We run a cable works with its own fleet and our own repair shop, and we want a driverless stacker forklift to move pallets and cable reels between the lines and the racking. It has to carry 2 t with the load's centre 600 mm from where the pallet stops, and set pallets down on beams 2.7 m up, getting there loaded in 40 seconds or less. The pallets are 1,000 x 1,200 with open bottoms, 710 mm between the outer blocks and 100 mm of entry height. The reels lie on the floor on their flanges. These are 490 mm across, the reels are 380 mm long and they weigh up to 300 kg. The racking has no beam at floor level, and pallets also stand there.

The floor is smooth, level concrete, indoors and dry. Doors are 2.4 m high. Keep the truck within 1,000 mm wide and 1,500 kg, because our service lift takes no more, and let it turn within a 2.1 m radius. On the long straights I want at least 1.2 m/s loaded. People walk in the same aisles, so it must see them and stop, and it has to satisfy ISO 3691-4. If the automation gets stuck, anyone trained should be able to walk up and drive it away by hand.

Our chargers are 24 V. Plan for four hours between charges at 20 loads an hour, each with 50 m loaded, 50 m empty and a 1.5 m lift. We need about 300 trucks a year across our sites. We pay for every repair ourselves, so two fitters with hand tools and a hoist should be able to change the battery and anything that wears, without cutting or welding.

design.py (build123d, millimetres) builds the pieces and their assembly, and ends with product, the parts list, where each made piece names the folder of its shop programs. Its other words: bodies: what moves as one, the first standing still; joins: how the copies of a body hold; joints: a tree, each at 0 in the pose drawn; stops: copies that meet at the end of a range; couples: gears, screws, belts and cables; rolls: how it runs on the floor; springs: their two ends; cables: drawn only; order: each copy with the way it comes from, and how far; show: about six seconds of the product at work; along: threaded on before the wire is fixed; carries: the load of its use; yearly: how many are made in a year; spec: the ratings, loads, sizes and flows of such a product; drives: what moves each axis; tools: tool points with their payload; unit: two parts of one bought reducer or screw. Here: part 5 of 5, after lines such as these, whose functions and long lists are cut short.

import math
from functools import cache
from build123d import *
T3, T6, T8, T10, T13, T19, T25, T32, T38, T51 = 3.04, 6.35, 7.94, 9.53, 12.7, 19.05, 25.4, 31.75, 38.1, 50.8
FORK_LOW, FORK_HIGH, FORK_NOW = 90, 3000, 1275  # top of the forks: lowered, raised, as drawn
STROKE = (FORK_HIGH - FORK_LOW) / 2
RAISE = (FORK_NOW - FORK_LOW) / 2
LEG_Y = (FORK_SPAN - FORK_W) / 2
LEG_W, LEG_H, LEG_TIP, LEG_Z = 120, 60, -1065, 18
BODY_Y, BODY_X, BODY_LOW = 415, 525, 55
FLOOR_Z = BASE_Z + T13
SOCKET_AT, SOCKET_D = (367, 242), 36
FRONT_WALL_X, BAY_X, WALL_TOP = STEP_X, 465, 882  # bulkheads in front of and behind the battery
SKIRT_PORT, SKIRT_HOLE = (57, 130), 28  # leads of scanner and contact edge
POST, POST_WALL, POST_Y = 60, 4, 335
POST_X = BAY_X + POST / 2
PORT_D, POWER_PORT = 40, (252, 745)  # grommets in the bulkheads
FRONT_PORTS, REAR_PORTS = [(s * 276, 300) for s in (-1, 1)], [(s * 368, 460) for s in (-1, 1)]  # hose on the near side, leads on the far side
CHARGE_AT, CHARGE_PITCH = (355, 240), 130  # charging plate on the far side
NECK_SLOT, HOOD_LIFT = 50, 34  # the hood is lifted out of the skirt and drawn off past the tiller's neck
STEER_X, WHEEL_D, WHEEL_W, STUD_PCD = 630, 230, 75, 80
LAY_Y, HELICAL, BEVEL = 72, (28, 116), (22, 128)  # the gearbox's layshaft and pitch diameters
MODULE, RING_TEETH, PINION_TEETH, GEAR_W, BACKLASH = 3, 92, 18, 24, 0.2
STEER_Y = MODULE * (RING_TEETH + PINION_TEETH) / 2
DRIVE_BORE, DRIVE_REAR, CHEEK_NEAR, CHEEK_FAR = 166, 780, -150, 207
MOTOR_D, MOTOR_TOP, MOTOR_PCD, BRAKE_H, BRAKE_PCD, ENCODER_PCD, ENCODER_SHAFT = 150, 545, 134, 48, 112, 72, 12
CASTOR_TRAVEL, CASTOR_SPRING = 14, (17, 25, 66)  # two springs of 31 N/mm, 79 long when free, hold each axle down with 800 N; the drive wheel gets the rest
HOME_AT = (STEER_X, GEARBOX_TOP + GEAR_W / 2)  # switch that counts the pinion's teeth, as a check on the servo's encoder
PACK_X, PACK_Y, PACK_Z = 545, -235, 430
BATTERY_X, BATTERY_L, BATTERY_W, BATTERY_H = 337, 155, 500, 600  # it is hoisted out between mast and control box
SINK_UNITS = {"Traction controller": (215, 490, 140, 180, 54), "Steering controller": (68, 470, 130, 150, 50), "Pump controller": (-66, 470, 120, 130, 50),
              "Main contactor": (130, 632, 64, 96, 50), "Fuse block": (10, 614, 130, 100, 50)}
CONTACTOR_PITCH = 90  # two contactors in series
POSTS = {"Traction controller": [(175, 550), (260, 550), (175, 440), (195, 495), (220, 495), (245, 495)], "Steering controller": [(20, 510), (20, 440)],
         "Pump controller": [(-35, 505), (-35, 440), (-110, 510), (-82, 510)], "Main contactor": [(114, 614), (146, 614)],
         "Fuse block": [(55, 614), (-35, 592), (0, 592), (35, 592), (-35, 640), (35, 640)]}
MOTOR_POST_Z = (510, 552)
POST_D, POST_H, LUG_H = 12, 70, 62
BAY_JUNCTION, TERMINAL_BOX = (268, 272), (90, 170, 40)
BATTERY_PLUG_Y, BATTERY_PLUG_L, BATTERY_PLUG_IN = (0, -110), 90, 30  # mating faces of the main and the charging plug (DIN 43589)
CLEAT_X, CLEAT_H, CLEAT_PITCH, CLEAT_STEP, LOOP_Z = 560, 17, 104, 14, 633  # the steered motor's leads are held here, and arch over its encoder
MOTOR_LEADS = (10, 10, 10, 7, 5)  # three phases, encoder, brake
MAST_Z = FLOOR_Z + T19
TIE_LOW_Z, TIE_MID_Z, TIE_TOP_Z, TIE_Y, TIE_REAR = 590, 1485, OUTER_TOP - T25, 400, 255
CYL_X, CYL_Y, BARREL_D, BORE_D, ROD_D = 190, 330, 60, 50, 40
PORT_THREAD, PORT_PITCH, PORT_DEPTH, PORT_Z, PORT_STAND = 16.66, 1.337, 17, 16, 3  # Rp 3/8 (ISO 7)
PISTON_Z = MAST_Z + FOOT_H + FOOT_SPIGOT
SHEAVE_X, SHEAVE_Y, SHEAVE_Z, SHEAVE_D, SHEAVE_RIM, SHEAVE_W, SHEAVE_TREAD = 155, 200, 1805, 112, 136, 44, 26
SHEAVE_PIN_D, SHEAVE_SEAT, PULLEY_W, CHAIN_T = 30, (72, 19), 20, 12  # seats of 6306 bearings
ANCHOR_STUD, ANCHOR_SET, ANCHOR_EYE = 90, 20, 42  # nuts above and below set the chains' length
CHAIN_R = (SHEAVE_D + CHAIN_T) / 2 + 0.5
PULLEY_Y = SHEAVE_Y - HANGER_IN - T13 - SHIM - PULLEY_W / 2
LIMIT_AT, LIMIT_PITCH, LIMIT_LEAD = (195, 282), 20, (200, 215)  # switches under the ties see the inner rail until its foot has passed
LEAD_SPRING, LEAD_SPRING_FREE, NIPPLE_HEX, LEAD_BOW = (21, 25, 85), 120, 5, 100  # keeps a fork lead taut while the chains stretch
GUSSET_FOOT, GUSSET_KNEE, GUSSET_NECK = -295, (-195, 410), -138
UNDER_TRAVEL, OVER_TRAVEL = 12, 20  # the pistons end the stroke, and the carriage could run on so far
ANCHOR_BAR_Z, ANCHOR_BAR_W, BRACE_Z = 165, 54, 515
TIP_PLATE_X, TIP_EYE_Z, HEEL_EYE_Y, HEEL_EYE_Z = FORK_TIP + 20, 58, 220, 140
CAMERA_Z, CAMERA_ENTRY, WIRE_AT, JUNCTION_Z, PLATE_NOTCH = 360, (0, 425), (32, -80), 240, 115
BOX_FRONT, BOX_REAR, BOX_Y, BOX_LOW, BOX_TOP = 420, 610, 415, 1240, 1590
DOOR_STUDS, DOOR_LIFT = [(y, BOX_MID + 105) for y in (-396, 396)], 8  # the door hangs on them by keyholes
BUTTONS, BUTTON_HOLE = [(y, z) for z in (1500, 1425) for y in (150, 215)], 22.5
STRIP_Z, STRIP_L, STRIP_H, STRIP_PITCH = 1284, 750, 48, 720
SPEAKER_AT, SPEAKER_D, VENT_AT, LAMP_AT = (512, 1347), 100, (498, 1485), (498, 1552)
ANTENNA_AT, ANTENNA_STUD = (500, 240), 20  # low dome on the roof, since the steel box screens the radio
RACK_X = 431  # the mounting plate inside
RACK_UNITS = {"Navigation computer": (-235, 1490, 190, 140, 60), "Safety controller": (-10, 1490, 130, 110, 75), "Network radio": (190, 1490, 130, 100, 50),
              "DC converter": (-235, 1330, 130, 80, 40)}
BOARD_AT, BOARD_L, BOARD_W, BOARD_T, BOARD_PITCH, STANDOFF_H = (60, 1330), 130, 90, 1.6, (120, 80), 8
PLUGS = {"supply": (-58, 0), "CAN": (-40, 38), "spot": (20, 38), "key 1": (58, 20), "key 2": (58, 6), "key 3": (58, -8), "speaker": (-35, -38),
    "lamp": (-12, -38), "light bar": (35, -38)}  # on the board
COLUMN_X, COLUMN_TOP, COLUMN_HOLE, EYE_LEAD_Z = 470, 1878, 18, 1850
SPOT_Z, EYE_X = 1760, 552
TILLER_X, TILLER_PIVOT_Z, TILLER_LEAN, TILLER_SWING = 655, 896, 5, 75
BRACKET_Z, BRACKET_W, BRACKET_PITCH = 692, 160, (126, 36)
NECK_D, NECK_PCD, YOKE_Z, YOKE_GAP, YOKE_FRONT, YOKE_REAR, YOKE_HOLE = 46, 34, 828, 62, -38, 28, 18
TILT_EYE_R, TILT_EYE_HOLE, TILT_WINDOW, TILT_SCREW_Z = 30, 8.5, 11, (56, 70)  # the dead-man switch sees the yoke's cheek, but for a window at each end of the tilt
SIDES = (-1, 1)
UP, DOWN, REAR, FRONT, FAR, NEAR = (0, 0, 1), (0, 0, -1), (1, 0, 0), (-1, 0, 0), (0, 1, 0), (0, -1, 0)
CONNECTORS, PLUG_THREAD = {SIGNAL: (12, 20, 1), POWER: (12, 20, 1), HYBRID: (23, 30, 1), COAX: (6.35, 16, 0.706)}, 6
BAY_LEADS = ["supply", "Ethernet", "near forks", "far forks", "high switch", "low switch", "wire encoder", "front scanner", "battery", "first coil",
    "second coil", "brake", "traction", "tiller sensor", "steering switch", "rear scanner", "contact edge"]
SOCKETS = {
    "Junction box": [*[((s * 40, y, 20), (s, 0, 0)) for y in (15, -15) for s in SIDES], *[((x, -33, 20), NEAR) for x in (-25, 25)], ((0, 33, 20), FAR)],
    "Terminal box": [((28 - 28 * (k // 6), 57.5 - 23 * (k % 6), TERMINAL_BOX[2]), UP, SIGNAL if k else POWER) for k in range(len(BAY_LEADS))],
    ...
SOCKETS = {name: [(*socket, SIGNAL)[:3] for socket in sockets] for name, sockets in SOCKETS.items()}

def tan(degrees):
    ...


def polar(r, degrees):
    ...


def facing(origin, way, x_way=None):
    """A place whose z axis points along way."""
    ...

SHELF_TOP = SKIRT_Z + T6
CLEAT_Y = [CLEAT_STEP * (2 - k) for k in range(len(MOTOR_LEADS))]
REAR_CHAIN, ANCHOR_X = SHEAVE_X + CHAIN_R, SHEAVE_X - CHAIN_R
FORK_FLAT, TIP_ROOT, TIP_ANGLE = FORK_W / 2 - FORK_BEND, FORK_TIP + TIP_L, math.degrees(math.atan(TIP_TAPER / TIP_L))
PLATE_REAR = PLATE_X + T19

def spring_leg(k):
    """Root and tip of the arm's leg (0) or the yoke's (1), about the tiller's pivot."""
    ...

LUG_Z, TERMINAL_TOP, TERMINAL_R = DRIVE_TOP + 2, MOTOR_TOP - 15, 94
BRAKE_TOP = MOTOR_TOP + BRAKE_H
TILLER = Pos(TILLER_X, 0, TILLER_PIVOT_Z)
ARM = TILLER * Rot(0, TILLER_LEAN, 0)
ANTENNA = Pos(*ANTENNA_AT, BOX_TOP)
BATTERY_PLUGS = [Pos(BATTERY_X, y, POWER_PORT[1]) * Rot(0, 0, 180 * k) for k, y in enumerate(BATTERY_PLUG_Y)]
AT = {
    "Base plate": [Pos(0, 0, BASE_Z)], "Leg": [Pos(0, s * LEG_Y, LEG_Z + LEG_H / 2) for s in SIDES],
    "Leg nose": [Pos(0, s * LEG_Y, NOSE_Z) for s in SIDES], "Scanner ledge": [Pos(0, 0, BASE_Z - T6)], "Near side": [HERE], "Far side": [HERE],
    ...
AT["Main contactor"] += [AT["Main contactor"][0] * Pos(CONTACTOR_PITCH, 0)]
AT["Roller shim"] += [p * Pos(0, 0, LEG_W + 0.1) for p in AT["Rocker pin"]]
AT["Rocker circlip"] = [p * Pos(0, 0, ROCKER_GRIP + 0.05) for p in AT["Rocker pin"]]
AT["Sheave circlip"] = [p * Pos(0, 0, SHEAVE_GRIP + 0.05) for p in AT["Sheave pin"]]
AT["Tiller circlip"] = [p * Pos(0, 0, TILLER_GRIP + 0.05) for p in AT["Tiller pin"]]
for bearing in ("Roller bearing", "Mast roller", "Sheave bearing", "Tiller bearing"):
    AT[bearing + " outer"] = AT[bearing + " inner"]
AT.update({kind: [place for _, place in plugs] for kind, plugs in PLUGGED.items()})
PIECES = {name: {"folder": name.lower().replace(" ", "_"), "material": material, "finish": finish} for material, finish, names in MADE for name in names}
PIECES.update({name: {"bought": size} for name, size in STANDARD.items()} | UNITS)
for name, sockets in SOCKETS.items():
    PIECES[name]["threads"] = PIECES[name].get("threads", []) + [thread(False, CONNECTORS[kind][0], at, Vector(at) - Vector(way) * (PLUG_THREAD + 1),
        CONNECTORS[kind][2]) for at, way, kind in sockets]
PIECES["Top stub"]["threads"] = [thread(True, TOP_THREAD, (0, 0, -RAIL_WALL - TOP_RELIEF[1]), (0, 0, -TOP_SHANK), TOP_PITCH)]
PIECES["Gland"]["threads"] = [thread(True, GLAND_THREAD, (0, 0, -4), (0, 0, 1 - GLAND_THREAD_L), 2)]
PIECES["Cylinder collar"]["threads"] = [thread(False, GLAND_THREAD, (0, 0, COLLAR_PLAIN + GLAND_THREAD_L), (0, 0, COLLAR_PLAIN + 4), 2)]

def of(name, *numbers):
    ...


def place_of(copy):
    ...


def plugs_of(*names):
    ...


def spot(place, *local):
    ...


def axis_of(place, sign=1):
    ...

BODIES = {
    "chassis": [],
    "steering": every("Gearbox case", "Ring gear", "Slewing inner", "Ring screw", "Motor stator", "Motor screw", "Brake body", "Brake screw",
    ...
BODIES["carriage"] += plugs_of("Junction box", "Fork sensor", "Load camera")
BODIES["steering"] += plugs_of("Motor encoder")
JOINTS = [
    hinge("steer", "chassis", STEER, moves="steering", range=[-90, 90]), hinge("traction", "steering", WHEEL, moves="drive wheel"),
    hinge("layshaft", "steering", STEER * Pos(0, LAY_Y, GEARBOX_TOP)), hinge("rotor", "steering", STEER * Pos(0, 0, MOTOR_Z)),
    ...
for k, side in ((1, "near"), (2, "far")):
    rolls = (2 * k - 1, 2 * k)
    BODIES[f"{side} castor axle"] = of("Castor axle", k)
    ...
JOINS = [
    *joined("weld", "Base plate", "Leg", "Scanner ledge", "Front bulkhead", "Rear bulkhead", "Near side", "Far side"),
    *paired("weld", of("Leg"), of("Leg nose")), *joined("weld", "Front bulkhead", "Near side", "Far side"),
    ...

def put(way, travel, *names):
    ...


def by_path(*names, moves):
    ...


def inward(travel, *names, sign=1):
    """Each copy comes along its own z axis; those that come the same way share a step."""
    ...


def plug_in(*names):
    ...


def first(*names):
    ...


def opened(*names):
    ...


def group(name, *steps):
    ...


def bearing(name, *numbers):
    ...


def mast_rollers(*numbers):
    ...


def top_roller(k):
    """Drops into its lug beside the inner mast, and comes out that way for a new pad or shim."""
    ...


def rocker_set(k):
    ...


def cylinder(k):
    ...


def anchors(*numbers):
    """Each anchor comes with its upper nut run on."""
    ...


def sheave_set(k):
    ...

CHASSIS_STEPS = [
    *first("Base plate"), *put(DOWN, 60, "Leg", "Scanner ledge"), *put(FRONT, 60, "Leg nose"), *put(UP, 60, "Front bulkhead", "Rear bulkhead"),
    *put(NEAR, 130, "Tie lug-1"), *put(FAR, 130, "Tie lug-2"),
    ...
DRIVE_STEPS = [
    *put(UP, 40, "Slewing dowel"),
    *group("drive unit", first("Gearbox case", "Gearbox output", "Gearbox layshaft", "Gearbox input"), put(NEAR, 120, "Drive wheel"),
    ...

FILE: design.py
CARRIAGE_STEPS = group(
    "carriage", first("Carriage plate"), put(FRONT, 60, "Fork"), put(DOWN, 70, "Fork rib", "Tip plate"), put(UP, 600, "Fork gusset"),
    put(REAR, 60, "Carriage cheek"), inward(40, *of("Roller stub", 3, 4, 5, 6)), put(REAR, 100, "Anchor bar"), put(UP, 100, "Carriage brace"),
    mast_rollers(3, 4, 5, 6), inward(60, "Fork sensor"), inward(50, "Sensor nut"), inward(60, "Load camera", "Junction box"),
    inward(30, "Camera screw", *of("Junction screw", 1, 2, 3, 4)), inward(30, "Wire end"), plug_in("Junction box", "Fork sensor"),
    plug_in("Load camera"), anchors(3, 4), inward(30, *of("Cable gland", 4, 5, 6)))
MAST_STEPS = group(
    "mast", first("Mast foot"), put(UP, 60, "Outer rail"), put(REAR, 120, "Lower tie", "Middle tie", "Barrel stay"), put(UP, 80, "Top tie"),
    put(UP, 40, "Top lug"), cylinder(1), cylinder(2), inward(50, "Cylinder screw"), inward(30, "Hose tee", "Hose nipple"),
    group("inner mast", first("Mast head"), put(DOWN, 60, "Inner rail", "Sheave hanger"), put(NEAR, 60, "Track bar-1"), put(FAR, 60, "Track bar-2"),
        put(REAR, 40, "Foot tie"), inward(40, *of("Roller stub", 1, 2)), mast_rollers(1, 2), sheave_set(1), sheave_set(2),
        CARRIAGE_STEPS, put(DOWN, 1200, "@carriage"), inward(30, "Stop screw")),
    put(UP, 2000, "@inner mast"), top_roller(1), top_roller(2), inward(70, "Rod screw"), anchors(1, 2), inward(30, "Lead nipple"),
    inward(30, "Lead spring"), inward(30, "Lead clamp", *of("Cable gland", 1, 2, 3)), inward(30, "Mast switch"), inward(45, "Switch screw"),
    plug_in("Mast switch"))

BOX_STEPS = [
    *group("box", first("Box shell"), group("near end", first("Near box end"), inward(15, *of("Clinch nut", 1, 2, 3), "Door stud-1")), put(NEAR, 60, "@near end"),
        put(FAR, 900, "Mounting plate"),
           group("far end", first("Far box end"), inward(15, *of("Clinch nut", 4, 5, 6), "Door stud-2")), put(FAR, 60, "@far end"), put(UP, 60, "Column"),
           put(UP, 60, "Platform")), *put(UP, 60, "@box"), *inward(30, "Box screw"), *inward(30, "Column bush", "Box bush", sign=-1),
    *put(REAR, 200, *RACK_UNITS), *inward(30, "Rack screw"), *plug_in(*RACK_UNITS), *put(REAR, 200, "Board spacer"), *put(REAR, 200, "IO board"),
    *inward(30, "Board screw"),
    *inward(60, "Speaker", "Signal lamp", "Stop button-2", "Antenna"), *inward(30, "Speaker screw"), *inward(45, *of("Button nut", 5, 6, 7)),
    *group("door", first("Box door"), inward(60, "Touch screen", "Light bar", "Key switch", "Push button", "Stop button-1"),
        inward(30, "Panel screw"), inward(45, *of("Button nut", 1, 2, 3, 4)), plug_in("Touch screen")),
    *by_path("@door", moves=[(0, 0, DOOR_LIFT), (80, 0, 0)]), *inward(30, "Door screw"),
    *group("lidar", first("Lidar base", "Lidar head"), plug_in("Lidar base")), *put(UP, 40, "@lidar"), *inward(30, "Lidar screw"),
    *group("camera", first("Obstacle camera"), plug_in("Obstacle camera")), *put(REAR, 100, "@camera"), *inward(30, "Obstacle camera screw"),
    *put(REAR, 100, "Spot body", "Spot lens"), *inward(20, "Spot screw"),
]
TILLER_POST_STEPS = [
    *group("tiller post", first("Tiller hub"), put(DOWN, 30, *bearing("Tiller bearing", 1)), put(UP, 30, *bearing("Tiller bearing", 2)),
        inward(30, "Swivel stop"),
           group("spindle", first("Tiller spindle"), inward(30, "Swivel pin")), put(UP, 100, "@spindle"), put(DOWN, 40, "Spindle circlip"),
           put(DOWN, 60, "Tiller bracket"), inward(30, "Hub screw"), put(DOWN, 50, "Tiller sensor", "Tiller sensor hub"),
           inward(30, "Tiller sensor screw"), inward(40, "Hub set screw-2"), plug_in("Tiller sensor"), put(UP, 30, "Cable cleat"),
           inward(35, "Cleat screw")),
    *put(REAR, 300, "@tiller post"), *inward(30, "Bracket screw"),
]
ORDER = [
    *CHASSIS_STEPS, *rocker_set(1), *rocker_set(2), *inward(130, "Rocker pin", sign=-1), *inward(20, *of("Roller shim", 9, 10)),
    *inward(20, "Rocker circlip"), *inward(30, "Rocker stop"), *opened("Grommet"), *put(REAR, 130, "Skirt bush"),
    *put(UP, 480, *of("Loom bush", 1, 2)), *put(DOWN, 30, *of("Loom bush", 3, 4)),
    *put(REAR, 200, "Terminal box"), *inward(200, *of("Junction screw", 5, 6, 7, 8)), *inward(200, *plugs_of("Terminal box")),
    *group("switch", first("Steering switch"), inward(40, "Steering switch nut-1")), *put(FAR, 40, "@switch"), *inward(40, "Steering switch nut-2"),
    *DRIVE_STEPS,
    *[s for k in (1, 2) for s in put(DOWN, 180, *[f"Castor {part}-{k}" for part in ("mount", "fork", "axle", "wheel")],
        *of("Castor spring", 2 * k - 1, 2 * k))], *inward(170, "Castor screw"),
    *by_path("Pump block", "Pump motor", "Oil tank", moves=[(0, 0, 73), (400, 0, 0)]), *inward(350, "Pack screw"),
    *MAST_STEPS, *put(FRONT, 400, "@mast"), *inward(50, "Foot bolt"), *inward(140, *of("Tie bolt", 1, 2)),
    *inward(140, *of("Tie bolt", 3, 4)),
    *put(FRONT, 100, "Wire encoder"), *inward(30, "Wire encoder screw"), *by_path(*plugs_of("Wire encoder"), moves=[(12, 0, 0), (0, 120, 0), (-300, 0, 0)]),
    *inward(60, "Charging socket", "Charging plate"), *by_path("Socket nut", moves=[(0, 150, 0), (0, 0, 700)]), *inward(30, "Charging screw"),
    *put(REAR, 120, "Safety scanner-1"), *put(UP, 40, "Safety scanner-2"), *inward(120, "Scanner screw"), *plug_in("Safety scanner"),
    *put(REAR, 400, "Contact edge"),
    *TILLER_POST_STEPS, *group("yoke", first("Yoke base"), put(UP, 20, "Yoke cheek")), *put(UP, 40, "@yoke"), *put(UP, 120, "Yoke bush"),
    *inward(30, "Yoke screw"),
    *group("tiller", first("Tiller arm"), by_path("Tilt switch", moves=[(0, -4, 0), spot(Rot(0, TILLER_LEAN, 0), 0, 0, 160)]),
        inward(20, "Tilt switch screw"), group("spring", first("Tiller spring"), put(FAR, 70, "Spring arbor")), put(axis_of(ARM, -1), 110, "@spring"),
        group("head", first("Tiller head", "Belly button"), plug_in("Tiller head")), put(axis_of(ARM), 90, "@head"), inward(30, "Head screw")),
    *put(UP, 130, "@tiller"), *put(UP, 60, "Tiller shim"), *put(FRONT, 40, "Tiller buffer"),
    *inward(90, "Tiller pin", sign=-1), *inward(20, "Tiller circlip"), *BOX_STEPS,
    # battery, lid and hood go in last, the way that they come out in service
    *by_path("Battery", moves=[(0, 0, 810), (0, -800, 0)]), *inward(30, "Battery screw"),
    *[s for k in (1, 2) for s in by_path(f"Battery plug-{k}", moves=[(0, -SIDES[k - 1] * (BATTERY_PLUG_IN + 2), 0), (0, 0, 200)])],
    *put(UP, 60, "Battery lid"), *inward(30, "Lid screw"),
    *by_path("Hood", moves=[(0, 0, HOOD_LIFT), (400, 0, 0)]), *inward(20, "Hood washer"), *inward(30, "Hood screw"), *put(UP, 300, "Reel"),
]

# ---- Chains, hoses and wiring; the ties that hold the leads to the walls are left out
RED, BLUE, GREY, SHEATH = "#b02020 rubber", "#202848 rubber", "#55565c rubber", "black rubber"
CHASSIS, LUG, SINK_FACE, RACK_FACE = "chassis", BAY_X + T10 + LUG_H, BAY_X + T10, RACK_X + T6
HOSE_R = 55  # compact hose SAE 100R17
HOSE_END, HOSE_BOW, HOSE_BOW_Y, HOSE_BOW_R = CYL_Y - BARREL_D / 2 - 50, 100, 200, 200  # the cross hose has slack to shorten under pressure
CROSS_HOSE = [(-HOSE_END, 0), (-HOSE_BOW_Y, 0), (0, HOSE_BOW), (HOSE_BOW_Y, 0), (HOSE_END, 0)]


def run(d, *corners, body=CHASSIS, lift=0.0, radius=None):
    """Points along straight stretches with bends of that radius, or of a little over three diameters."""
    spots = [Vector(c) + (0, 0, lift) for c in corners]
    ways = [(b - a).normalized() for a, b in zip(spots, spots[1:])]
    through = [(spots[0], ways[0])]
    for corner, a, b in zip(spots[1:], ways, ways[1:]):
        back = (radius or 3.3 * d) * tan(a.get_angle(b) / 2)
        through += [(corner - a * back, a), (corner + b * back, b)]
    through.append((spots[-1], ways[-1]))
    return [[body, [round(v, 2) for v in p], [round(v, 4) for v in way]] for p, way in through]


def cable(d, finish, *parts):
    return {"d": d, "finish": finish, "through": [point for part in parts for point in part]}


def lead(d, finish, *corners, **where):
    return cable(d, finish, run(d, *corners, **where))


def carried(d, *corners):
    return lead(d, SHEATH, *corners, body="carriage", lift=2 * RAISE)


def post(name, k, dy=0, dz=0, copy=1):
    """The side of a unit's terminal post."""
    y, z = POSTS[name][k]
    return LUG, y + dy * POST_D / 2 + (copy - 1) * CONTACTOR_PITCH, z + dz * POST_D / 2


def socket(name, k=0, out=0, copy=1):
    """The back of the plug in a unit's socket, or a point further out; on the carriage, as lowered."""
    at, way, kind = SOCKETS[name][k]
    x, y, z = spot(AT[name][copy - 1] * facing(at, way), 0, 0, CONNECTORS[kind][1] + out)
    return x, y, z - 2 * RAISE * (f"{name}-{copy}" in BODIES["carriage"])


def leaving(name, k, out, copy=1):
    """A lead's first stretch, straight out of its plug."""
    return socket(name, k, 0, copy), socket(name, k, out, copy)


def entering(name, k, out, copy=1):
    return leaving(name, k, out, copy)[::-1]


def from_box(title, out=37):
    return leaving("Terminal box", BAY_LEADS.index(title), out)


def plug(name, dy=0, dz=0):
    """A plug on the I/O board, or a point beside it."""
    return BOARD_FACE, BOARD_AT[0] + PLUGS[name][0] + dy, BOARD_AT[1] + PLUGS[name][1] + dz


def over_sheave(y):
    return [["inner mast", [SHEAVE_X + x, y, SHEAVE_Z + RAISE + z], [-z / CHAIN_R, 0, x / CHAIN_R]]
        for x, z in (polar(CHAIN_R, a) for a in range(0, 181, 45))]


def to_mast(title, x):
    """From the bay's terminal box through both far grommets, and on to that x."""
    dy, dz = polar(11, 60 * MAST_LEADS.index(title))
    (rear_y, rear_z), (front_y, front_z) = REAR_PORTS[1], FRONT_PORTS[1]
    return [*from_box(title), (BAY_X + 38, rear_y + dy, rear_z + dz), (420, rear_y + dy, rear_z + dz), (290, front_y + dy, front_z + dz),
        (x, front_y + dy, front_z + dz)]


def fork_lead(title, side):
    """Bows between the lower tie's gland and its tensioner, and runs over the pulley to the carriage's junction box."""
    y, start = side * PULLEY_Y, to_mast(title, REAR_CHAIN)
    low, high = TIE_LOW_Z + 90, TIE_MID_Z - 150
    fixed = run(8, *start, (REAR_CHAIN, y, start[-1][2] + 5), (REAR_CHAIN, y, low), (REAR_CHAIN, y - side * LEAD_BOW, (low + high) / 2),
        (REAR_CHAIN, y, high), (REAR_CHAIN, y, TIE_MID_Z + T38 + 10))
    moving = run(8, (ANCHOR_X, y, 230), (ANCHOR_X, y, 132), (15, y, 132), (15, y, JUNCTION_Z + 15), (JUNCTION_X, y, JUNCTION_Z + 15),
        socket("Junction box", side > 0), body="carriage", lift=2 * RAISE)
    return cable(8, SHEATH, fixed, over_sheave(y), moving)


def motor_lead(k, finish, *start):
    """Down through the cleat, over the encoder and into the steered motor. The loop is longest straight ahead, and has 45 to spare at full lock."""
    d, y, top = MOTOR_LEADS[k], CLEAT_Y[k], 752 + 10 * k + min(k, 2)
    return cable(d, finish, run(d, *start, (CLEAT_X, start[-1][1], top), (CLEAT_X, y, top), (CLEAT_X, y, BRACKET_Z - 2)),
        run(d, (TERMINAL_X - 36, y, LOOP_Z), (TERMINAL_X, y, LOOP_Z), (TERMINAL_X, y, TERMINAL_TOP), body="steering"))


def battery_core(copy, x, out=0):
    """Where a core leaves a battery plug."""
    return spot(BATTERY_PLUGS[copy - 1], x, BATTERY_PLUG_L + out, 0)


TRACTION, STEERING, PUMP, CONTACTOR, FUSES = SINK_UNITS
COMPUTER, SAFETY, RADIO, CONVERTER = RACK_UNITS
MAST_LEADS = ["low switch", "far forks", "high switch", "wire encoder", "near forks", "front scanner"]
JUNCTION_X, BOARD_FACE, KEY_REAR = PLATE_REAR + 20, RACK_FACE + STANDOFF_H + BOARD_T + 6, BOX_REAR - 40
TERMINAL_X, CHAIN_END, GAP_X = STEER_X + TERMINAL_R, ANCHOR_SET + ANCHOR_EYE + 10, 436
PORT_Y, PLUG_Z, TIP_LEAD = POWER_PORT[0], POWER_PORT[1], (LEG_Y - LEG_W / 2 - 6, 68)

# Rails:
#   24 V power, 260 A with all three drives at their ratings and 430 A for seconds: battery with its 300 A time-lag fuse, 320 A plug (the isolator, under
#   the lid's hand hole), two 400 A contactors in series, then fuses for traction (200 A), pump (200 A) and steering (40 A). 70 mm2 cables as far as the
#   fuses and back, 35 mm2 to motors and controllers, 6 mm2 for the steering. The fuse block precharges the controllers before the contactors close.
#   24 V control, 9 A, from the battery side of the contactors through a 15 A fuse: up the near post to the isolated converter (24 V, 10 A), which the key
#   switch turns on. It has a lead each to computer (with the screen), I/O board, radio (with navigation scanner and obstacle camera) and safety controller,
#   which feeds the terminal box down the far post. All these leads have 16 A plugs. The loads add up to 180 W.
#   Charging: socket and contact plate go through the second plug to the battery's switched port, and are dead until the charger answers.
#   3.3 V, 0.2 A: made on the I/O board for its controller and CAN transceiver. The chassis carries no current.
# Traction motor: three phases from the traction controller, and the encoder's lead back to it. Its brake: a safe output of the terminal box.
# Steering servo and encoder: one hybrid cable from the steering controller. Pump motor and lowering valve: from the pump controller.
# Scanners, contact edge, mast and steering switches, wire encoder, tiller sensor: inputs of the terminal box; fork sensors and load camera: of the junction box.
# Stop chain: both stop buttons go to the safety controller, which cuts both poles of the terminal box's output supply. Each contactor's coil and the brake
# have an output of their own there, and the mirror contacts are read back, so one welded contact neither keeps the drives live nor goes unnoticed.
# The front scanner needs the forks at 300 or higher. Under that, past the low mast switch, and steered beyond 30 degrees, travel is held to 0.3 m/s.
# Tiller head: safe CAN at the controllers; its tilt switch cuts traction and sets the brake within 12 degrees of either stop, and ends automatic travel.
# Ethernet at the radio's switch: computer, safety controller, navigation scanner, obstacle camera, terminal box. Lamps, speaker, keys: the I/O board.
# WLAN: a coaxial lead from the radio to the antenna on the box's roof.
CABLES = [
    # leaf chains, each as two strands of links
    *[cable(CHAIN_T, "blackened steel", [[CHASSIS, [REAR_CHAIN, y, TIE_MID_Z + T38 + CHAIN_END], UP]], over_sheave(y),
        [["carriage", [ANCHOR_X, y, 2 * RAISE + ANCHOR_BAR_Z + T25 + CHAIN_END], DOWN]])
      for y in (s * SHEAVE_Y + k * CHAIN_T / 2 for s in SIDES for k in SIDES)],
    cable(1, "steel", [[CHASSIS, [*WIRE_AT, FLOOR_Z + 90], UP], ["carriage", [*WIRE_AT, 2 * RAISE + BRACE_Z - 20], UP]]),  # the encoder's draw wire
    # hoses
    lead(14, SHEATH, (PACK_X - 20, PACK_Y - 72, PACK_Z + 30), (PACK_X - 20, *REAR_PORTS[0]), (415, *REAR_PORTS[0]), (300, *FRONT_PORTS[0]),
        (CYL_X, *FRONT_PORTS[0]), (CYL_X, FRONT_PORTS[0][0], MAST_Z + PORT_Z + 28), radius=HOSE_R),
    lead(14, SHEATH, *[(CYL_X, y, MAST_Z + PORT_Z + rise) for y, rise in CROSS_HOSE], radius=HOSE_BOW_R),
    # power
    lead(15, RED, battery_core(1, 22), (BATTERY_X + 22, PORT_Y - 8, PLUG_Z), (LUG, PORT_Y - 8, PLUG_Z), post(CONTACTOR, 1, dz=1, copy=2)),
    lead(15, BLUE, battery_core(1, -22), (BATTERY_X - 22, PORT_Y + 8, PLUG_Z), (LUG, PORT_Y + 8, PLUG_Z), post(TRACTION, 1, dz=1)),
    lead(15, RED, post(CONTACTOR, 0, -1, copy=2), post(CONTACTOR, 1, 1)), lead(15, RED, post(CONTACTOR, 0, -1), post(FUSES, 0, 1)),
    lead(10, RED, post(FUSES, 1, dz=-1), post(PUMP, 0, dz=1)),
    lead(10, RED, post(FUSES, 3, dz=-1), (LUG, POSTS[FUSES][3][0], POSTS[TRACTION][0][1]), post(TRACTION, 0, -1)),
    lead(6, RED, post(FUSES, 2, dz=-1), (LUG, 0, 565), (LUG, 20, 535), post(STEERING, 0, dz=1)),
    lead(10, BLUE, post(TRACTION, 2, -1), post(STEERING, 1, 1)), lead(10, BLUE, post(STEERING, 1, -1), post(PUMP, 1, 1)),
    lead(10, RED, post(PUMP, 2, -1), (LUG, PACK_Y + 76, MOTOR_POST_Z[0])),
    lead(10, BLUE, post(PUMP, 3, dz=1), (LUG, POSTS[PUMP][3][0], MOTOR_POST_Z[1]), (LUG, PACK_Y + 76, MOTOR_POST_Z[1])),
    *[lead(10, colour, (CHARGE_AT[0] + x, BODY_Y, CHARGE_AT[1]), (CHARGE_AT[0] + x, 330, CHARGE_AT[1]), (GAP_X + x, 272, CHARGE_AT[1] + 30),
        (GAP_X + x, 272, 660), (GAP_X + x, battery_core(2, core, out)[1], 660), (GAP_X + x, *battery_core(2, core, out)[1:]),
        battery_core(2, core, out), battery_core(2, core)) for x, colour, core, out in ((-7, RED, -22, 42), (7, BLUE, 0, 58))],
    lead(12, SHEATH, (SOCKET_AT[0], 40 - BODY_Y, SOCKET_AT[1]), (SOCKET_AT[0], -335, SOCKET_AT[1]), (GAP_X, -275, SOCKET_AT[1] + 30),
        (GAP_X, -275, PLUG_Z), battery_core(2, 22, 75), battery_core(2, 22)),
    # the steered motor and the servo
    *[motor_lead(k, "#d06018 rubber", (SINK_FACE + POST_H, y, z), (582, y, z)) for k, (y, z) in enumerate(POSTS[TRACTION][3:])],
    motor_lead(3, GREY, *leaving(TRACTION, 0, 25)), motor_lead(4, GREY, *from_box("brake", 62)),
    lead(4, GREY, *leaving("Motor encoder", 0, 12), (TERMINAL_X - 18, -20, BRAKE_TOP + 2), (TERMINAL_X - 16, -20, TERMINAL_TOP), body="steering"),
    lead(4, GREY, (STEER_X + 56, -33, MOTOR_TOP + 28), (TERMINAL_X - 14, -33, MOTOR_TOP + 28), (TERMINAL_X - 14, -33, TERMINAL_TOP), body="steering"),
    lead(8, "#d06018 rubber", *leaving(STEERING, 0, 27), (*socket(STEERING, 0, 27)[:2], 600), (STEER_X, STEER_Y, 600), socket("Servo case")),
    lead(5, GREY, *leaving(PUMP, 0, 18), (562, -160, 435), (650, -160, 435), (650, -160, PACK_Z + 82), (650, PACK_Y - 25, PACK_Z + 82),
        (650, PACK_Y - 25, PACK_Z + 50)),
    # control supply, CAN and the stop chain
    lead(4, RED, (SINK_FACE + POST_H, *post(CONTACTOR, 1, copy=2)[1:]), (560, *post(CONTACTOR, 1, copy=2)[1:]), (560, 95, POSTS[FUSES][5][1]),
        (LUG, 62, POSTS[FUSES][5][1]), post(FUSES, 5, 1)),
    lead(4, BLUE, post(PUMP, 1, -1), (LUG, -56, POSTS[PUMP][1][1]), (LUG, -56, POSTS[FUSES][4][1]), post(FUSES, 4, -1)),
    lead(8, SHEATH, *leaving(FUSES, 0, 52), (POST_X, -125, 750), (POST_X, -POST_Y, 750), (POST_X, -POST_Y, 1262), (470, -378, 1292),
        *entering(CONVERTER, 0, 50)),
    lead(8, RED, *from_box("supply"), (POST_X + 4, POST_Y, 520), (POST_X + 4, POST_Y, 1400), *entering(SAFETY, 6, 31)),
    lead(6, GREY, *from_box("Ethernet"), (POST_X - 5, POST_Y, 520), (POST_X - 5, POST_Y, 1385), *entering(RADIO, 5, 51)),
    lead(6, GREY, *from_box("traction", 45), *entering(TRACTION, 1, 21)),
    *[lead(5, GREY, *from_box(title, out), (BAY_X + 60 + out, BAY_JUNCTION[0] + 14, socket(CONTACTOR)[2]), *entering(CONTACTOR, 0, out - 20, copy))
        for title, out, copy in (("first coil", 45, 1), ("second coil", 38, 2))],
    lead(5, GREY, (SINK_FACE + 16, 147, 470), (SINK_FACE + 16, 131, 470)), lead(5, GREY, (SINK_FACE + 16, 5, 470), (SINK_FACE + 16, -8, 470)),
    lead(5, GREY, battery_core(1, 0), battery_core(1, 0, 60), (BATTERY_X, PORT_Y, PLUG_Z + 13), (BAY_X + 25, PORT_Y, PLUG_Z + 13), (520, 300, 700),
        (556, 300, 600), *from_box("battery", 31)[::-1]),
    # sensors in the drive bay and between the legs
    lead(6, GREY, *from_box("rear scanner"), (700, 270, 205), (776, 235, SKIRT_PORT[1]), (776, *SKIRT_PORT), socket("Safety scanner")),
    lead(4, GREY, *from_box("contact edge"), (700, 262, 195), (770, 230, 124), (770, 65, 124), (820, 65, 124), (846, 72, 124), (903, 72, 124),
        (903, 72, SHELF_TOP + 4)),
    lead(4, GREY, *from_box("steering switch"), (HOME_AT[0], 275, HOME_AT[1]), (HOME_AT[0], CHEEK_FAR + T8 + 30, HOME_AT[1])),
    lead(4, GREY, *leaving("Tiller sensor", 0, 60), (595, 255, 660), *from_box("tiller sensor", 70)[::-1]),
    lead(6, GREY, *to_mast("front scanner", 200), (163, 20, 250), (163, 20, socket("Safety scanner", copy=2)[2]),
        (-20, 20, socket("Safety scanner", copy=2)[2]), *entering("Safety scanner", 0, 50, 2)),
    # the tiller's leads are 100 longer than they lie here, so that its head can be drawn out and unplugged
    cable(5, SHEATH, run(5, *leaving(PUMP, 1, 18), (562, -100, 656), (TILLER_X, -100, 656), (TILLER_X, 0, 656), (TILLER_X, 0, 680)),
          run(5, (TILLER_X, 0, YOKE_Z - 10), (TILLER_X, 0, YOKE_Z + 13), body="tiller post"),
          run(5, spot(ARM, 18.6, 0, -4), spot(ARM, 18.6, 0, 35), *entering("Tiller head", 0, 20), body="tiller")),
    lead(4, GREY, spot(ARM, 0, SOCKETS["Tiller head"][1][0][1], TILT_SCREW_Z[1] + 6), socket("Tiller head", 1), body="tiller"),
    # mast and carriage
    fork_lead("near forks", -1), fork_lead("far forks", 1),
    *[lead(6, GREY, *to_mast(title, LIMIT_LEAD[0]), (LIMIT_LEAD[0], y, 350), (LIMIT_LEAD[0], y, socket("Mast switch", copy=n)[2]),
        socket("Mast switch", copy=n)) for title, y, n in (("high switch", LIMIT_LEAD[1], 2), ("low switch", LIMIT_LEAD[1] + 12, 1))],
    lead(5, GREY, *to_mast("wire encoder", 200), (163, WIRE_AT[1], 280), *entering("Wire encoder", 0, 82)),
    *[carried(4, socket("Junction box", 4 + k), (JUNCTION_X, s * 25, 118), (JUNCTION_X, s * 170, 118), (JUNCTION_X, s * TIP_LEAD[0], TIP_LEAD[1]),
        (TIP_ROOT + 120, s * TIP_LEAD[0], TIP_LEAD[1]), *entering("Fork sensor", 0, 60, 1 + k)) for k, s in enumerate(SIDES)],
    *[carried(4, *leaving("Fork sensor", 0, 15, 3 + k), (-13, s * HEEL_EYE_Y, JUNCTION_Z - 15), *entering("Junction box", 2 + k, 30))
        for k, s in enumerate(SIDES)],
    carried(6, socket("Load camera"), (socket("Load camera")[0], *CAMERA_ENTRY), (-8, *CAMERA_ENTRY), (-8, 0, 316), *entering("Junction box", 6, 23)),
    # in the control box
    lead(6, RED, socket(CONVERTER, 1), socket(COMPUTER)), lead(5, RED, socket(CONVERTER, 2), plug("supply")),
    lead(6, RED, *leaving(CONVERTER, 4, 22), (535, -100, 1400), *entering(SAFETY, 5, 26)),
    lead(5, RED, *leaving(CONVERTER, 5, 30), (527, -200, 1290), (527, 120, 1290), *entering(RADIO, 3, 18)),
    lead(6, GREY, socket(COMPUTER, 1), socket(SAFETY)), lead(6, GREY, socket(SAFETY, 1), socket(RADIO)), lead(5, GREY, plug("CAN"), socket(SAFETY, 2)),
    lead(6, GREY, *leaving(COMPUTER, 3, 22), (539, 100, 1530), *entering(RADIO, 4, 25)),
    lead(3, SHEATH, spot(ANTENNA, 0, 0, -ANTENNA_STUD), spot(ANTENNA, 0, 0, -55), spot(ANTENNA, 0, 55, -55), *entering(RADIO, 6, 26)),
    # the door's leads are 300 longer than they lie here, so that it can be hung aside
    lead(6, GREY, *leaving("Touch screen", 0, 20), *entering(COMPUTER, 2, 20)),
    lead(4, GREY, (KEY_REAR, BUTTONS[0][0] - 5, BUTTONS[0][1]), (554, BUTTONS[0][0] - 5, BUTTONS[0][1]), (554, 100, 1340), (554, -195, 1330),
        socket(CONVERTER, 3)),
    *[lead(4, GREY, (KEY_REAR, y, z), (545 - 6 * k, y, z), (545 - 6 * k, y, 1350 - 14 * k), plug(f"key {k + 1}", 72), plug(f"key {k + 1}"))
        for k, (y, z) in enumerate([BUTTONS[0], *BUTTONS[2:]])],
    lead(5, GREY, (KEY_REAR, *BUTTONS[1]), (550, *BUTTONS[1]), socket(SAFETY, 3, 18), socket(SAFETY, 3)),
    lead(5, GREY, (LAMP_AT[0], BOX_Y - 40, LAMP_AT[1]), (LAMP_AT[0], 290, LAMP_AT[1]), socket(SAFETY, 4, 50), socket(SAFETY, 4)),
    lead(4, GREY, (BOX_REAR, 200, STRIP_Z), (540, 200, STRIP_Z), plug("light bar", dz=-30), plug("light bar")),
    lead(4, GREY, (SPEAKER_AT[0], 42 - BOX_Y, SPEAKER_AT[1]), (SPEAKER_AT[0], -280, SPEAKER_AT[1]), (SPEAKER_AT[0], -20, 1262),
        plug("speaker", dz=-30), plug("speaker")),
    lead(4, GREY, (LAMP_AT[0], 40 - BOX_Y, LAMP_AT[1]), (LAMP_AT[0], -340, LAMP_AT[1]), (525, -310, 1400), (525, -20, 1255), plug("lamp", dz=-37),
        plug("lamp")),
    lead(6, GREY, socket("Lidar base"), (COLUMN_X - 3, 0, 1566), socket(RADIO, 1, 22), socket(RADIO, 1)),
    lead(6, GREY, socket("Obstacle camera"), (COLUMN_X + 9, 0, EYE_LEAD_Z), (COLUMN_X + 4, 0, 1566), socket(RADIO, 2, 22), socket(RADIO, 2)),
    lead(4, GREY, (COLUMN_X + POST / 2, 0, SPOT_Z), (COLUMN_X + 12, 0, SPOT_Z), (COLUMN_X + 12, 0, 1560), plug("spot", dz=177), plug("spot")),
]

product = {
    "name": "Autonomous 2 t pallet stacker",
    "yearly": 300,
    "pieces": PIECES,
    "bodies": BODIES,
    "joins": JOINS,
    "joints": JOINTS,
    "stops": [
        {"joint": "lift", "at": -RAISE, "between": ["Piston-1", "Cylinder foot-1"]},
        {"joint": "lift", "at": STROKE - RAISE, "between": ["Piston-1", "Gland-1"]},
        {"joint": "forks", "at": -RAISE - UNDER_TRAVEL, "between": ["Carriage cheek-1", "Stop screw-1"]},
        {"joint": "forks", "at": STROKE - RAISE + OVER_TRAVEL, "between": ["Carriage cheek-1", "Mast head-1"]},
        {"joint": "tiller tilt", "at": 0, "between": ["Tiller arm-1", "Tiller buffer-1"]},
        {"joint": "tiller tilt", "at": TILLER_SWING, "between": ["Tiller arm-1", "Tiller buffer-1"]},
        {"joint": "tiller swivel", "at": -90, "between": ["Swivel pin-1", "Swivel stop-1"]},
        {"joint": "tiller swivel", "at": 90, "between": ["Swivel pin-1", "Swivel stop-2"]},
        *[{"joint": f"{side} castor axle", "at": at, "between": [f"Castor axle-{k}", f"Castor fork-{k}"]}
            for k, side in ((1, "near"), (2, "far")) for at in (0, CASTOR_TRAVEL)],
    ],
    "couples": [
        {"follows": "pinion", "drive": "steer", "ratio": -RING_TEETH / PINION_TEETH, "between": ["Steering pinion-1", "Ring gear-1"]},
        {"follows": "layshaft", "drive": "traction", "ratio": BEVEL[1] / BEVEL[0], "between": ["Gearbox layshaft-1", "Gearbox output-1"], "unit": True},
        {"follows": "rotor", "drive": "layshaft", "ratio": -HELICAL[1] / HELICAL[0], "between": ["Gearbox input-1", "Gearbox layshaft-1"], "unit": True},
        {"follows": "forks", "drive": "lift", "ratio": 1, "cable": True},  # two leaf chains over the sheaves
    ],
    "springs": [{"copy": "Tiller spring-1", "from": ["tiller post", spot(TILLER, *spring_leg(1)[1])], "to": ["tiller", spot(TILLER, *spring_leg(0)[1])]},
        *[{"copy": copy, "from": [f"{side} castor axle", spot(place_of(copy))], "to": [f"{side} castor", spot(place_of(copy), 0, 0, CASTOR_SPRING[2])]}
            for copy, side in zip(of("Castor spring"), ("near", "near", "far", "far"))]],
    "drives": [
        {"joint": "traction", "by": ["Motor stator-1", "Motor rotor-1"], "rated": 108, "peak": 320, "speed": 750, "brake": True},  # 4.8 N m x 24 x 0.94; 1.5 m/s
        {"joint": "steer", "by": ["Servo case-1", "Servo shaft-1"], "rated": 270, "peak": 540, "speed": 60},  # 1.27 N m x 256 x 0.85
        {"joint": "lift", "by": ["Barrel-1", "Piston rod-1"], "rated": 53000, "peak": 58000, "speed": 46, "brake": True},  # two bores of 50 at 13.5 and 15 MPa, 10.8 l/min; the check valve is the brake
    ],
    "tools": [{"on": "Fork-1", "at": [GUSSET_FOOT - 600, 0, FORK_NOW], "payload_kg": 2000}],
    "rolls": {"along": FRONT, "driven_by": "traction",
        "wheels": [["traction", "Drive wheel-1"], *[[f"load roller {k}", f"Load roller-{k}"] for k in range(1, 5)],
            ["near castor wheel", "Castor wheel-1"], ["far castor wheel", "Castor wheel-2"]]},
    "carries": [{"on": of("Fork"), "newtons": 19620}],  # 2 t at 600 from the gussets' feet, where the pallet stops
    "cables": CABLES,
    "order": ORDER,
    "show": [{"move": {"traction": -300}, "seconds": 1.2}, {"move": {"lift": STROKE - RAISE}, "seconds": 1.8},
        {"move": {"traction": 100}, "seconds": 1.2}, {"move": {"lift": 150 - RAISE}, "seconds": 2},
             {"move": {"steer": 70}, "seconds": 0.7}, {"move": {"steer": 0, "lift": 0, "traction": 0}, "seconds": 1.2}],
    "spec": {
        "grams": 1200000,
        "volts": 24,
        "loads": [{"in": "Barrel-1", "bar": 150}],
        "flows": [{"of": "oil", "bar": 150, "in": spot(AT["Hose nipple"][0], 0, 0, 48), "out": [CYL_X, CYL_Y, PISTON_Z + 50], "bore": 7}],
    },
}
